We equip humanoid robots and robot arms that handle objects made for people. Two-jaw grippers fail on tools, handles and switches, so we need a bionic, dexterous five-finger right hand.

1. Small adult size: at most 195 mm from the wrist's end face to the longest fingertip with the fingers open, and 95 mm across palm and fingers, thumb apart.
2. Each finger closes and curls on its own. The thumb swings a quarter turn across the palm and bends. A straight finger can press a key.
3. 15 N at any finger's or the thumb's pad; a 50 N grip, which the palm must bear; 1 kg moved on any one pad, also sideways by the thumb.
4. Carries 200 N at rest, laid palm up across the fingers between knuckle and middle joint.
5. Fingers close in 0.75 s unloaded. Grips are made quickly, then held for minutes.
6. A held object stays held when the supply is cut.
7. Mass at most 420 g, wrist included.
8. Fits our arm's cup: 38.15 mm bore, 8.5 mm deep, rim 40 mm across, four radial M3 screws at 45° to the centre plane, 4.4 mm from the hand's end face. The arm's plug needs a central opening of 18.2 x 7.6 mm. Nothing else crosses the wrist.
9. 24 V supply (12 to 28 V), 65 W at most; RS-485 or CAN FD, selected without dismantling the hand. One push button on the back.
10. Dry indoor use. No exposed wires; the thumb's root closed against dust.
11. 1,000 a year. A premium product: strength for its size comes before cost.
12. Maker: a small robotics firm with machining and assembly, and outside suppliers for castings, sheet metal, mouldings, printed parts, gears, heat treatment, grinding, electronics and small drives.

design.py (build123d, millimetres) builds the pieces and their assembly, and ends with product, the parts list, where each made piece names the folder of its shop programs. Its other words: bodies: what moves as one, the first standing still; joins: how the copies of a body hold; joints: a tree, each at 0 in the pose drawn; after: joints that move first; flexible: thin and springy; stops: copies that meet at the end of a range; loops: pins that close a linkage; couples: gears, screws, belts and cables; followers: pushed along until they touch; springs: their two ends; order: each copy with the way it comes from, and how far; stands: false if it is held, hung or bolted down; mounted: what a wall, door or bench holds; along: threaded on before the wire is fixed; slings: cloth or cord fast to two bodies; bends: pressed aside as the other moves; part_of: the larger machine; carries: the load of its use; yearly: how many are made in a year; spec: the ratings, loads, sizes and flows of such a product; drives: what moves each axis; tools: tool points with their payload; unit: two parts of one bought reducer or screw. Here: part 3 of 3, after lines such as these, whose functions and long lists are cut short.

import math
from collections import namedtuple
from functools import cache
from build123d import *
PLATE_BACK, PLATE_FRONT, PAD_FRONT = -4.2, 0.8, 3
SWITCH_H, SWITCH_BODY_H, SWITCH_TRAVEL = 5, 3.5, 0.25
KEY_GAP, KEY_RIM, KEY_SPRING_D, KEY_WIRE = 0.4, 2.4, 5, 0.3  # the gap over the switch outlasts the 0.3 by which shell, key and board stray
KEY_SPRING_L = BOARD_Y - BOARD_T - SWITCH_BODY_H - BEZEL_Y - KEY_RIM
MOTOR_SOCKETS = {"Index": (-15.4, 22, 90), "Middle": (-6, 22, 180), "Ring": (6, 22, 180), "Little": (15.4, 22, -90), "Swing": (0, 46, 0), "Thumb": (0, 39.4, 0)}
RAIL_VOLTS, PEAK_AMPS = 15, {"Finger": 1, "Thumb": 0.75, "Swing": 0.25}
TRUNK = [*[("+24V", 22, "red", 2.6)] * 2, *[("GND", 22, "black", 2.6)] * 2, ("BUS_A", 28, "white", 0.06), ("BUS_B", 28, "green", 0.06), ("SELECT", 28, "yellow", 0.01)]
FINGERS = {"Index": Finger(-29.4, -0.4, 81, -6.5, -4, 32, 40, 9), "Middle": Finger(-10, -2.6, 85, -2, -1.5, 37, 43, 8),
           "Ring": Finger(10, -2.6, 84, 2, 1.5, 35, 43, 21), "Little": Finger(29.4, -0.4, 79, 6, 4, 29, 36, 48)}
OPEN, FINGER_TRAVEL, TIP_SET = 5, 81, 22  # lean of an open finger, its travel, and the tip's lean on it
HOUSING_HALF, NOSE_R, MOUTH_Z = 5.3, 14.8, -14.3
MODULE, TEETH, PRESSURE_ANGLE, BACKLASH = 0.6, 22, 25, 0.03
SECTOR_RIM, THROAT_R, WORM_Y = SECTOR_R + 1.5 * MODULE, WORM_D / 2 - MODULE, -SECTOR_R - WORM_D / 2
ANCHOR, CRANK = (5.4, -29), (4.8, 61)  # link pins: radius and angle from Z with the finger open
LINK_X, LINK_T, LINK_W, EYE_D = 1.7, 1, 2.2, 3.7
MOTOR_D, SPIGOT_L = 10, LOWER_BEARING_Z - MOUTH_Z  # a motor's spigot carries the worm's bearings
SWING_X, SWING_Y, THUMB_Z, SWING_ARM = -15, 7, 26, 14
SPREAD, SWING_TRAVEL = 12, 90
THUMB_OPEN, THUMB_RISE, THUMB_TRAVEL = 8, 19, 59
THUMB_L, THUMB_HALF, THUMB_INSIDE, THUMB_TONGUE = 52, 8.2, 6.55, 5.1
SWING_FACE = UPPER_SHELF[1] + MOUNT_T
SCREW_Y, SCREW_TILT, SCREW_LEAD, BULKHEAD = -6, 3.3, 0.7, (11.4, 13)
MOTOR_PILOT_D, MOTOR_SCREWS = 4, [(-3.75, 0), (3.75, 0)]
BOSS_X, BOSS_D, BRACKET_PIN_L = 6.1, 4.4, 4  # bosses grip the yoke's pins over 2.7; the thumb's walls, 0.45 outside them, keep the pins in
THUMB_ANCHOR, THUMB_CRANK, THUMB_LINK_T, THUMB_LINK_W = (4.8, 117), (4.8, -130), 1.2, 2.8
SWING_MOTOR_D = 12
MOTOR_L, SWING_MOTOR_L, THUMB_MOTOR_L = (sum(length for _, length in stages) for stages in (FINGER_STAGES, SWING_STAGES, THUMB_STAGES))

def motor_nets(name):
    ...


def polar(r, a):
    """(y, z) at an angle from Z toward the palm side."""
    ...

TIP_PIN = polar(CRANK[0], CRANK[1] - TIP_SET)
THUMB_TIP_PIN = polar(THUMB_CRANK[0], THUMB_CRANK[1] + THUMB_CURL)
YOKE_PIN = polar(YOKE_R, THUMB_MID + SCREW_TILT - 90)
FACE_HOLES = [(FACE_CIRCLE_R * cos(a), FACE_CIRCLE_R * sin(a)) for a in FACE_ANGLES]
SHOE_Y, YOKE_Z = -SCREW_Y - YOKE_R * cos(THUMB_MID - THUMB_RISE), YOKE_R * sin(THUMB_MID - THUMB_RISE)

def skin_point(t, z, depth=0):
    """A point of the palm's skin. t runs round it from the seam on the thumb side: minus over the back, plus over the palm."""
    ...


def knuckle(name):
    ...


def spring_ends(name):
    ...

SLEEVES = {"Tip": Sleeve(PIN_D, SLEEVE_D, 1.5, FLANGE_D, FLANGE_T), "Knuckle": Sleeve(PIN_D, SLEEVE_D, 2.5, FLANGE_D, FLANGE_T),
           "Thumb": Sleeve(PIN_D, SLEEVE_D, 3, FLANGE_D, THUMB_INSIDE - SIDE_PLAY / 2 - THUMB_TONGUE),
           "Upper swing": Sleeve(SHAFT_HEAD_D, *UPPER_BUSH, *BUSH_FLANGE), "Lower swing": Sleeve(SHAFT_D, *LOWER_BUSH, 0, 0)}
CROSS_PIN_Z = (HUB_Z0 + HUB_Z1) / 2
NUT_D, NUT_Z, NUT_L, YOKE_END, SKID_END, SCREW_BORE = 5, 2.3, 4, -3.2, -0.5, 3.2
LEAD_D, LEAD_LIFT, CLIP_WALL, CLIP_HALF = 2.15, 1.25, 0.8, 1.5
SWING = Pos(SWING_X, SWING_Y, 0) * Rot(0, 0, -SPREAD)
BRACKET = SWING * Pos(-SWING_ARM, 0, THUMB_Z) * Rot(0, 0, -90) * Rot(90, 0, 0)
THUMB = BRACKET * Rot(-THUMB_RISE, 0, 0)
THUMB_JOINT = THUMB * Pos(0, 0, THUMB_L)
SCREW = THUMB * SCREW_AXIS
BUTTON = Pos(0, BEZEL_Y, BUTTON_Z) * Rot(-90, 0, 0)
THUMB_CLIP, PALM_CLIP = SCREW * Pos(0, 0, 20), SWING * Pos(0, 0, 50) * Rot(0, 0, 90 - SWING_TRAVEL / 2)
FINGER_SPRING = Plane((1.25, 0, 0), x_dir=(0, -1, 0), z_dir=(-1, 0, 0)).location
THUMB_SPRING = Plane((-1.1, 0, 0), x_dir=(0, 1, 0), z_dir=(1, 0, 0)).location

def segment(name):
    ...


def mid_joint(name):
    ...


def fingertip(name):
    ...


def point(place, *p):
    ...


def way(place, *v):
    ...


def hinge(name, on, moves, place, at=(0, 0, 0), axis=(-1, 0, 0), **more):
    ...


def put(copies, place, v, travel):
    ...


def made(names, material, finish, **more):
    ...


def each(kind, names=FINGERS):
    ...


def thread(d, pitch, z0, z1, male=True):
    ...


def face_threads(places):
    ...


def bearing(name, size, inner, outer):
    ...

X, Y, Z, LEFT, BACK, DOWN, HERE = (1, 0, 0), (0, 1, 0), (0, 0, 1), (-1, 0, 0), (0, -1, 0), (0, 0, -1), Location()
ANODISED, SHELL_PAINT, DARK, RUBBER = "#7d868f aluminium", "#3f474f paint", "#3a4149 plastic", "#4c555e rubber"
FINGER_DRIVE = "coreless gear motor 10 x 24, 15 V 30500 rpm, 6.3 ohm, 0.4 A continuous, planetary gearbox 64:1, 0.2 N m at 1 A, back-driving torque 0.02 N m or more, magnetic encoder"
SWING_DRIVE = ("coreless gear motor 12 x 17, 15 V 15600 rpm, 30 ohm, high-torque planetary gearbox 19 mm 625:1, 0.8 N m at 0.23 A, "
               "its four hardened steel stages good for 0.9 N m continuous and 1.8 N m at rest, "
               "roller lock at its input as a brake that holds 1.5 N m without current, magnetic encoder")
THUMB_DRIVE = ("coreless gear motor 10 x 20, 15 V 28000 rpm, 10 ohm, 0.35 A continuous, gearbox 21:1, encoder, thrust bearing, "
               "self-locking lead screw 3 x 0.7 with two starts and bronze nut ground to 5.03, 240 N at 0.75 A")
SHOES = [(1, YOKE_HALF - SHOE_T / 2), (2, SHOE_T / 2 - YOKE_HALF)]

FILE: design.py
GREASE = "lithium grease with MoS2"  # on worms, screw, shoes, skids and sleeves

product = {
    "name": "Dexterous robot hand",
    "yearly": 1000,
    "pieces": {
        **made("Palm frame, Swing bracket, Swing mount", "aluminium 7075-T6", "aluminium"),
        **made("Knuckle housing", "aluminium 7075-T6", "#5d666f aluminium"),
        **made(f"{each('segment')}, Index tip, Long tip, Little tip, Thumb body, Thumb tip", "aluminium 7075-T6", ANODISED),
        **made("Wrist flange", "aluminium 6061-T6", ANODISED),
        **made("Back shell", "PC-ABS", SHELL_PAINT),
        **made(f"Palm cover, Wrist ring, {each('cover')}", "PC-ABS", DARK),
        **made("Thumb cover", "PC-ABS", "#4c555e plastic"),
        **made("Button bezel, Button key", "PC", "#36474d plastic"),
        **made("Thumb boot, Wrist cover, Index pad, Long pad, Little pad, Thumb pad", "silicone", RUBBER),
        **made("Worm", "case-hardening steel 16MnCr5", "steel", grease=GREASE),
        **made("Worm sector", "phosphor bronze", "bronze", grease=GREASE),
        **made("Swing shaft, Yoke", "alloy steel 42CrMo4", "steel"),
        **made("Spring arbor", "acetal (POM)", "black plastic"),
        **made(f"Yoke shoe, {each('sleeve', SLEEVES)}", "phosphor bronze", "bronze"),
        **made("Button spring", "stainless steel 304", "stainless steel"),
        **made("Knuckle pin, Mid pin, Thumb pin", "stainless steel 420", "stainless steel"),
        **made(each("link", [*FINGERS, "Thumb"]), "stainless spring steel 301", "stainless steel"),
        **made(each("spring", [*FINGERS, "Thumb"]), "stainless spring steel 301", "stainless steel"),
        **made("Thumb lead clip, Palm lead clip", "PA6", "white plastic", flexible=True),
        **made("Main board, Wrist board", "FR4", "green plastic"),
        "Finger motor": {"bought": FINGER_DRIVE, "material": "steel", "finish": "steel", "grams": 18, "threads": thread(9, 0.5, 0, 2.2)},
        "Finger motor shaft": {"bought": FINGER_DRIVE, "material": "steel", "finish": "steel", "grams": 0.33},
        "Swing motor": {"bought": SWING_DRIVE, "material": "steel", "finish": "steel", "grams": 55, "threads": face_threads(FACE_HOLES)},
        "Swing motor shaft": {"bought": SWING_DRIVE, "material": "steel", "finish": "steel", "grams": 0.4},
        "Thumb motor": {"bought": THUMB_DRIVE, "material": "steel", "finish": "steel", "grams": 14, "threads": face_threads(MOTOR_SCREWS)},
        "Lead screw": {"bought": THUMB_DRIVE, "material": "steel", "finish": "steel", "grams": 0.9},
        "Lead nut": {"bought": THUMB_DRIVE, "material": "bronze", "finish": "bronze", "grams": 0.45},
        **bearing("Lower", "ball bearing 693 3 x 8 x 3", 0.18, 0.42), **bearing("Thrust", "thrust ball bearing BA 3, 3 x 8 x 3.5, C0 720 N", 0.56, 0.34),
        "Worm shim": {"bought": "shim ring 6 x 7.9 x 0.2, steel", "material": "steel", "finish": "steel", "grams": 0.03},
        "Cross pin": {"bought": "slotted spring pin ISO 8752 2 x 10, heavy duty, 2.82 kN", "material": "spring steel", "finish": "oiled spring steel", "grams": 0.146, "flexible": True},
        **{n: {"bought": f"hardened oversize dowel pin 2.015 x {length}", "material": "steel", "finish": "steel", "grams": length / 40}
           for n, length in (("Bracket pin", BRACKET_PIN_L), ("Anchor pin", 3.5), ("Thumb crank pin", 4), ("Wrist dowel", 6), ("Crank pin", 8))},
        "Pivot screw": {"bought": "low dome head socket screw M2 x 3, stainless", "material": "stainless steel", "finish": "stainless steel", "grams": 0.13, "threads": thread(2, 0.4, 0, -3)},
        "Housing screw": {"bought": "ISO10642 M2x8"}, "Pan screw": {"bought": "ISO7045 M2x5"}, "Shell screw": {"bought": "TAPPING 2.2x13"},
        "Wrist screw": {"bought": "ISO7380 M3x18"}, "Motor screw": {"bought": "ISO4762 M1.6x4"}, "Mount screw": {"bought": "ISO4762 M2x6"}, "Set screw": {"bought": "ISO4026 M2x2"},
        "Face screw": {"bought": "countersunk screw M1.6 x 5, cross recess, steel 8.8", "material": "steel", "finish": "blackened steel", "grams": 0.09, "threads": thread(1.6, 0.35, -0.8, -5)},
        "Switch body": {"bought": "tactile switch 6 x 6 x 5, surface mount, 2.6 N", "material": "pa6", "finish": "black plastic", "grams": 0.25},
        "Switch button": {"bought": "tactile switch 6 x 6 x 5, surface mount, 2.6 N", "material": "pom", "finish": "grey plastic", "grams": 0.03},
    },
    "bodies": {
        "palm": ["Palm frame-1"],
        "button": ["Button key-1"], "switch": ["Switch button-1"],
        "thumb bracket": ["Swing bracket-1", "Swing shaft-1", "Swing motor shaft-1", "Set screw-1", "Cross pin-1",
                          "Bracket pin-1", "Bracket pin-2", "Bracket pin-3", "Thumb sleeve-1", "Thumb sleeve-2"],
        "thumb": ["Thumb body-1", "Thumb boot-1", "Thumb lead clip-1", "Thumb cover-1", "Thumb motor-1", "Motor screw-1", "Motor screw-2", "Thumb pin-1", "Thumb pin-2", "Thumb spring-1", *[f"Pivot screw-{k}" for k in range(17, 21)]],
        "thumb screw": ["Lead screw-1"], "thumb yoke": ["Yoke-1", "Lead nut-1"], "thumb link": ["Thumb link-1"],
        **{f"thumb shoe {k}": [f"Yoke shoe-{k}"] for k in (1, 2)},
        "thumb tip": ["Thumb tip-1", "Thumb pad-1", "Thumb crank pin-1", "Thumb sleeve-3", "Thumb sleeve-4"],
    },
    # All metal threads, the motors' noses too, are set with threadlocker, which is not listed as a join
    "joins": [["Button bezel-1", "Back shell-1", "glue"], ["Wrist cover-1", "Wrist flange-1", "press"], ["Wrist dowel-1", "Palm frame-1", "press"], ["Switch body-1", "Main board-1", "solder"],
              ["Thumb cover-1", "Thumb body-1", "glue"], ["Thumb boot-1", "Thumb body-1", "glue"], ["Thumb pad-1", "Thumb tip-1", "glue"], ["Lead nut-1", "Yoke-1", "press"], ["Thumb crank pin-1", "Thumb tip-1", "press"],
              ["Thumb lead clip-1", "Thumb motor-1", "glue"], ["Palm lead clip-1", "Swing motor-1", "glue"],
              *[[f"Bracket pin-{k}", "Swing bracket-1", "press"] for k in (1, 2, 3)],
              *[[f"Thumb sleeve-{k}", "Swing bracket-1" if k < 3 else "Thumb tip-1", "press"] for k in (1, 2, 3, 4)],
              *[[f"{end} swing sleeve-1", "Palm frame-1", "press"] for end in ("Lower", "Upper")],
              *[["Cross pin-1", held, "press"] for held in ("Swing bracket-1", "Swing shaft-1")],
              *[["Thumb boot-1", cover, "snap"] for cover in ("Back shell-1", "Palm cover-1")]],
    # Tips, links, yoke and shoes have no range of their own: their loops set it.
    "joints": [
        hinge("thumb swing", "palm", "thumb bracket", SWING, (0, 0, CROSS_PIN_Z), DOWN, range=[0, SWING_TRAVEL]),
        hinge("thumb bend", "thumb bracket", "thumb", THUMB, range=[THUMB_OPEN - THUMB_RISE, THUMB_OPEN + THUMB_TRAVEL - THUMB_RISE]),
        hinge("thumb tip", "thumb", "thumb tip", THUMB_JOINT),
        hinge("thumb link", "thumb bracket", "thumb link", BRACKET, (THUMB_TONGUE + 0.7, *polar(*THUMB_ANCHOR))),
        hinge("thumb yoke", "thumb", "thumb yoke", SCREW, (0, 0, YOKE_Z + NUT_Z), DOWN, type="slide"),
        *[hinge(f"thumb shoe {k}", "thumb yoke", f"thumb shoe {k}", SCREW, (x, SHOE_Y, YOKE_Z), Y, type="slide") for k, x in SHOES],
        hinge("thumb screw", "thumb", "thumb screw", SCREW, (0, 0, BULKHEAD[1]), Z),
        hinge("button", "palm", "button", BUTTON, axis=Z, type="slide", range=[0, KEY_GAP + SWITCH_TRAVEL]),
        hinge("switch", "palm", "switch", BUTTON, (0, 0, KEY_RIM + KEY_SPRING_L), Z, type="slide", range=[0, SWITCH_TRAVEL]),
    ],
    "stops": [{"joint": "button", "at": 0, "between": ["Button key-1", "Button bezel-1"]}, {"joint": "switch", "at": SWITCH_TRAVEL, "between": ["Switch button-1", "Switch body-1"]}],
    "followers": [{"joint": "switch", "between": ["Switch button-1", "Button key-1"], "toward": -1}],
    "loops": [{"between": ["thumb link", "thumb tip"], "at": point(THUMB_JOINT, THUMB_TONGUE + 0.7, *THUMB_TIP_PIN), "axis": way(THUMB, *X)},
              *[{"between": [f"thumb shoe {k}", "thumb bracket"], "at": point(BRACKET, x, *YOKE_PIN), "axis": way(THUMB, *X)} for k, x in SHOES]],
    "couples": [{"follows": "thumb screw", "drive": "thumb yoke", "ratio": 360 / SCREW_LEAD, "between": ["Lead screw-1", "Lead nut-1"], "unit": True}],
    "springs": [{"copy": "Button spring-1", "from": ["palm", point(BUTTON, 0, 0, KEY_RIM + KEY_SPRING_L)], "to": ["button", point(BUTTON, 0, 0, KEY_RIM)]},
                {"copy": "Thumb spring-1", "from": ["thumb", point(THUMB_JOINT * THUMB_SPRING, *spring_ends("Thumb")[0])], "to": ["thumb tip", point(THUMB_JOINT * THUMB_SPRING, *spring_ends("Thumb")[1])]}],
    "drives": [{"joint": "thumb swing", "by": ["Swing motor-1", "Swing motor shaft-1"], "rated": 0.8, "peak": 0.9, "speed": 150, "brake": True},
               {"joint": "thumb bend", "by": ["Thumb motor-1", "Lead screw-1"], "rated": 1.1, "peak": 1.3, "speed": 145}],
    "tools": [{"on": "Thumb pad-1", "at": point(THUMB_JOINT, 0, 6.8, 11), "payload_kg": 1}],
    # The boot is a 0.6 mm bellows of 30 Shore A. Its pleats hold 80 mm of wall on the back, where the full swing asks 72, so it unfolds and does not stretch.
    # Its cuff is bonded to the thumb, and its grooved rim is buttoned over the covers' edges like a grommet.
    "slings": [["Thumb boot-1", "palm", "thumb"]],
    "bends": [["Thumb boot-1", "Swing bracket-1"]],
    "order": [{"put": ["Palm frame-1"]}, put("Wrist dowel-1", HERE, DOWN, 8), put("Lower swing sleeve-1", HERE, Z, 75), put("Upper swing sleeve-1", HERE, Z, 60),
              {"group": "main board", "steps": [{"put": ["Main board-1"]}, put("Switch body-1, Switch button-1", HERE, BACK, 8)]}, put("@main board", HERE, BACK, 20),
              put("Pan screw-3, Pan screw-4, Pan screw-5, Pan screw-6", HERE, BACK, 20)],
    "stands": False, "mounted": ["Wrist flange-1"], "part_of": "robot arm",
    "spec": {"grams": 441, "volts": 24, "watts": 65,
             "loads": [{"on": "Index pad-1", "newtons": 15, "way": way(fingertip("Index"), *BACK)}, {"on": "Thumb pad-1", "newtons": 15, "way": way(THUMB, *BACK)},
                       {"on": "Palm cover-1", "newtons": 50, "way": list(BACK), "at": point(HERE, *skin_point(98, 36))}]},
    "carries": [{"on": [f"{name} segment-1" for name in FINGERS], "newtons": 200, "way": list(BACK)}],
}

for k, (name, f) in enumerate(FINGERS.items(), 1):
    n, base, first, joint = name.lower(), knuckle(name), segment(name), mid_joint(name)
    tip, pad = (f"Long {kind}-{k - 1}" if name in ("Middle", "Ring") else f"{name} {kind}-1" for kind in ("tip", "pad"))
    screws = [f"Pivot screw-{4 * k - i}" for i in (3, 2, 1, 0)]
    right, left = 2 * k - 1, 2 * k
    product["bodies"] |= {
        n: [f"{name} segment-1", f"{name} cover-1", f"{name} spring-1", f"Worm sector-{k}", f"Knuckle pin-{k}", f"Mid pin-{k}", f"Spring arbor-{k}", *screws],
        f"{n} tip": [tip, pad, f"Crank pin-{k}", f"Tip sleeve-{right}", f"Tip sleeve-{left}"],
        f"{n} link": [f"{name} link-1"],
        f"{n} worm": [f"Worm-{k}", f"Finger motor shaft-{k}", f"Lower bearing inner-{k}", f"Thrust bearing inner-{k}"]}
    product["joins"] += [[f"{name} cover-1", f"{name} segment-1", "glue"], [pad, tip, "glue"], [f"Crank pin-{k}", tip, "press"], [f"Anchor pin-{k}", f"Knuckle housing-{k}", "press"],
                         *[[f"{kind} sleeve-{i}", seat, "press"] for i in (right, left) for kind, seat in (("Tip", tip), ("Knuckle", f"Knuckle housing-{k}"))],
                         [f"Knuckle sleeve-{8 + k}", f"Knuckle housing-{k}", "press"]]
    product["joints"] += [hinge(n, "palm", n, base, range=[OPEN - f.flex, OPEN + FINGER_TRAVEL - f.flex]), hinge(f"{n} tip", n, f"{n} tip", joint),
                          hinge(f"{n} link", "palm", f"{n} link", base, (LINK_X + LINK_T / 2, *polar(*ANCHOR))), hinge(f"{n} worm", "palm", f"{n} worm", base, (0, WORM_Y, 0), Z)]
    product["loops"].append({"between": [f"{n} link", f"{n} tip"], "at": point(fingertip(name), LINK_X + LINK_T / 2, *TIP_PIN), "axis": way(base, *X)})
    product["couples"].append({"follows": f"{n} worm", "drive": n, "ratio": -TEETH, "between": [f"Worm-{k}", f"Worm sector-{k}"]})
    product["springs"].append({"copy": f"{name} spring-1", **{end: [body, point(joint * FINGER_SPRING, *p)] for end, body, p in zip(("from", "to"), (n, f"{n} tip"), spring_ends(name))}})
    product["drives"].append({"joint": n, "by": [f"Finger motor-{k}", f"Finger motor shaft-{k}"], "rated": 1.7, "peak": 1.9, "speed": 130})
    product["tools"].append({"on": pad, "at": point(fingertip(name), 0, 4, f.tip - 9), "payload_kg": 1})
    product["order"] += [
        {"group": f"{n} spring", "steps": [{"put": [f"{name} spring-1"]}, put(f"Spring arbor-{k}", base, X, 8)]},
        {"group": f"{n} tip", "steps": [{"put": [tip]}, put(pad, fingertip(name), Y, 15), put(f"Tip sleeve-{right}", base, X, 6), put(f"Tip sleeve-{left}", base, LEFT, 6),
                                        put(f"@{n} spring", fingertip(name), Y, 12)]},
        {"group": f"{n} finger", "steps": [
            {"put": [f"Knuckle housing-{k}"]}, put(f"Knuckle sleeve-{right}", base, X, 6), put(f"Knuckle sleeve-{left}", base, LEFT, 6),
            put(f"Knuckle sleeve-{8 + k}", base, DOWN, 32), put(f"Worm-{k}", base, DOWN, 32), put(f"Thrust bearing inner-{k}, Thrust bearing outer-{k}", base, DOWN, 22),
            put(f"Worm shim-{k}", base, DOWN, 22), put(f"Lower bearing inner-{k}, Lower bearing outer-{k}", base, DOWN, 22),
            put(f"Finger motor-{k}, Finger motor shaft-{k}", base, DOWN, 22),
            put(f"{name} link-1", first, Y, 20), put(f"Anchor pin-{k}", base, X, 8), put(f"Worm sector-{k}", base, Y, 14),
            {"put": [f"{name} segment-1"], "path": [way(first, 0, 0, 10), way(first, 0, -25, 0)]},
            put(f"Knuckle pin-{k}", base, X, 18), put(screws[0], base, X, 6), put(screws[1], base, LEFT, 6),
            put(f"@{n} tip", first, Z, 18), put(f"Mid pin-{k}", base, X, 16), put(screws[2], base, X, 6), put(screws[3], base, LEFT, 6),
            put(f"Crank pin-{k}", base, X, 14), put(f"{name} cover-1", first, Y, 6)]},
        put(f"@{n} finger", base, BACK, 30), put(f"Housing screw-{right}, Housing screw-{left}", base, Y, 20)]

product["order"] += [
    {"group": "shell", "steps": [{"put": ["Back shell-1"]}, put("Button bezel-1", HERE, Y, 20), put("Button key-1", HERE, Y, 20)]},
    put("Button spring-1", HERE, BACK, 10), put("@shell", HERE, BACK, 25), put("Shell screw-1, Shell screw-2, Shell screw-3", HERE, Y, 25),
    {"group": "bracket", "steps": [{"put": ["Swing bracket-1"]}, put("Thumb sleeve-1, Bracket pin-1", THUMB, X, 8), put("Thumb sleeve-2, Bracket pin-2", THUMB, LEFT, 8),  # the pins are pressed flush
                                   *[{"put": [f"Yoke shoe-{k}"], "path": [way(BRACKET, -math.copysign(1.5, x), 0, 0), way(BRACKET, 0, 0, 10)]} for k, x in SHOES]]},
    {"group": "thumb tip", "steps": [{"put": ["Thumb tip-1"]}, put("Thumb pad-1", THUMB, Y, 15), put("Thumb sleeve-3, Thumb crank pin-1", THUMB, X, 8), put("Thumb sleeve-4", THUMB, LEFT, 8),
                                     put("Thumb link-1", THUMB, X, 6), put("Thumb spring-1", THUMB, DOWN, 10)]},
    {"group": "yoke", "steps": [{"put": ["Yoke-1"]}, put("Lead nut-1", SCREW, Z, 8)]},
    {"group": "thumb", "steps": [
        {"put": ["Thumb body-1"]}, put("Thumb motor-1, Lead screw-1", SCREW, Z, 60), put("Motor screw-1, Motor screw-2", SCREW, DOWN, 20), put("@yoke", SCREW, DOWN, 15), put("@bracket", SCREW, Y, 25),
        put("Thumb pin-1", THUMB, X, 20), put("@thumb tip", THUMB, Z, 65), put("Thumb pin-2", THUMB, X, 20), put("Bracket pin-3", THUMB, X, 8),
        put("Pivot screw-17, Pivot screw-19", THUMB, X, 6), put("Pivot screw-18, Pivot screw-20", THUMB, LEFT, 6)]},
    {"group": "swing shaft", "steps": [{"put": ["Swing shaft-1"]}, put("Set screw-1", SWING, Y, 6)]},  # left slack, and tightened through the mount's groove once the swing drive is seated
    put("@thumb", SWING, LEFT, 40), put("@swing shaft", HERE, Z, 30), put("Cross pin-1", SWING, Y, 14),
    {"group": "swing drive", "steps": [{"put": ["Swing mount-1"]}, put("Swing motor-1, Swing motor shaft-1", HERE, Z, 10), put("Face screw-1, Face screw-2, Face screw-3, Face screw-4", HERE, DOWN, 12)]},
    {"put": ["@swing drive"], "path": [[0, 0, 3.8], [8, 20, 0]]}, put("Mount screw-1, Mount screw-2", HERE, DOWN, 30),  # the driver reaches them through the foot's cable notch
    put("Thumb lead clip-1", THUMB_CLIP, Y, 12), put("Palm lead clip-1", PALM_CLIP, Y, 12), put("Thumb cover-1", THUMB, Y, 10),
    {"group": "wrist", "steps": [{"put": ["Wrist flange-1"]}, put("Wrist board-1", HERE, Z, 20), put("Pan screw-1, Pan screw-2", HERE, Z, 20), put("Wrist cover-1", HERE, DOWN, 6), put("Wrist ring-1", HERE, Z, 6)]},
    put("@wrist", HERE, DOWN, 20), put("Wrist screw-1, Wrist screw-2, Wrist screw-3, Wrist screw-4", HERE, DOWN, 25),
    put("Thumb boot-1", THUMB, Z, 100), put("Palm cover-1", HERE, Y, 25), put(", ".join(f"Pan screw-{k}" for k in range(7, 13)), HERE, Y, 25)]
product["show"] = [
    {"move": {n.lower(): OPEN - f.flex for n, f in FINGERS.items()} | {"thumb bend": THUMB_OPEN - THUMB_RISE}, "seconds": 1},
    {"move": {"thumb swing": 68, "thumb bend": 25, "index": 25}, "seconds": 1.2},
    {"move": {"thumb swing": 20, "thumb bend": 0, "index": 0}, "seconds": 0.8},
    {"move": {n.lower(): 75 - f.flex for n, f in FINGERS.items()} | {"thumb swing": 35, "thumb bend": 25}, "seconds": 1.5},
    {"move": {n.lower(): 0 for n in FINGERS} | {"thumb swing": 0, "thumb bend": 0}, "seconds": 1.5}]


def hold(by, place, at, along, **more):
    return {"by": by, "at": point(place, *at), "along": way(place, *along), **more}


def motor_lead(name, motor, after, place, at, out, run, **holds):
    peak = PEAK_AMPS.get(name, PEAK_AMPS["Finger"])
    colours = [("red", peak), ("black", peak), ("orange", 0.01), ("brown", 0.01), ("yellow", 0.01), ("green", 0.01)]
    return {"name": f"{name} lead", "after": after, "holds": holds, "runs": [["motor", *run, "board"]],
            "ends": {"motor": {"on": motor, "by": "lead", "at": point(place, *at), "out": way(place, *out), "row": way(place, *X), "pitch": 0.8},
                     "board": {"board": "Main board-1", "ref": f"J{list(MOTOR_SOCKETS).index(name) + 2}", "keyed": "numbered like its socket"}},
            "wires": [[net, f"motor.{k}", f"board.{k}", f"AWG32 silicone {colour}", amps] for k, (net, (colour, amps)) in enumerate(zip(motor_nets(name), colours), 1)]}


# Rails: +24V (12 to 28 V; 65 W at most, which the controller shares out: 2.7 A at 24 V and 5.2 A at 12 V) from the arm's plug, by the wrist board and the trunk,
#   on two 3 A contacts a pole, to a 6 A fuse; the arm cuts it to stop the hand.
#   +15V, 5 A, from step-down converter U1 for the bridges, clamped at 17 V by Q1 when the motors brake. Under 16 V it follows the supply 0.7 V lower: full force at less speed.
#   +3V3, 0.3 A, from converter U2, straight off the inlet, for controller, transceivers and encoders.
# Motors (limited to 4 x 1 A, 0.75 A for the bend and 0.25 A for the swing, 5 A in all; each behind a resettable fuse):
#   index and middle on bridge U5 by J2 and J3, ring and little on U6 by J4 and J5, thumb swing and bend on U7 by J6 and J7.
# Each motor's six-wire lead also brings its encoder to controller U3. Button, lamp and thermistor sit on the main board.
# The worms, the thumb's screw and the swing's roller lock need no output: the motors are switched off once a grip is made, and it holds through a stop.
product["harnesses"] = [
    *[motor_lead(name, f"Finger motor-{k}", "Housing screw-8", knuckle(name), (0, WORM_Y, MOUTH_Z - MOTOR_L), DOWN, [15 if name in ("Middle", "Ring") else 17])
      for k, name in enumerate(FINGERS, 1)],
    motor_lead("Swing", "Swing motor-1", "Mount screw-2", HERE, (SWING_X, SWING_Y, SWING_FACE + SWING_MOTOR_L), Z, [27, "frame", 21],
               frame=hold("tape", HERE, (-3.5, PLATE_FRONT + LEAD_LIFT, 56), DOWN, on="Palm frame-1")),
    motor_lead("Thumb", "Thumb motor-1", "Mount screw-2", SCREW, (0, MOTOR_D / 2, BULKHEAD[1] + THUMB_MOTOR_L - 2), (0, *polar(1, 150)), [23, "thumb", 39, "palm", 34, point(HERE, -11, 13.6, 51)],
               thumb=hold("Thumb lead clip-1", THUMB_CLIP, (0, MOTOR_D / 2 + LEAD_LIFT, 0), DOWN, after="Thumb lead clip-1"),
               palm=hold("Palm lead clip-1", PALM_CLIP, (0, SWING_MOTOR_D / 2 + LEAD_LIFT, 0), Z, after="Palm lead clip-1")),
    {"name": "Trunk", "after": "@wrist", "ends": {"wrist": {"board": "Wrist board-1", "ref": "J2", "after": "Wrist ring-1"}, "main": {"board": "Main board-1", "ref": "J1"}}, "runs": [["wrist", 53, point(HERE, 8, 7, 28), "main"]],
     "wires": [[net, f"wrist.{k}", f"main.{k}", f"AWG{size} PTFE {colour}", amps] for k, (net, size, colour, amps) in enumerate(TRUNK, 1)]}]
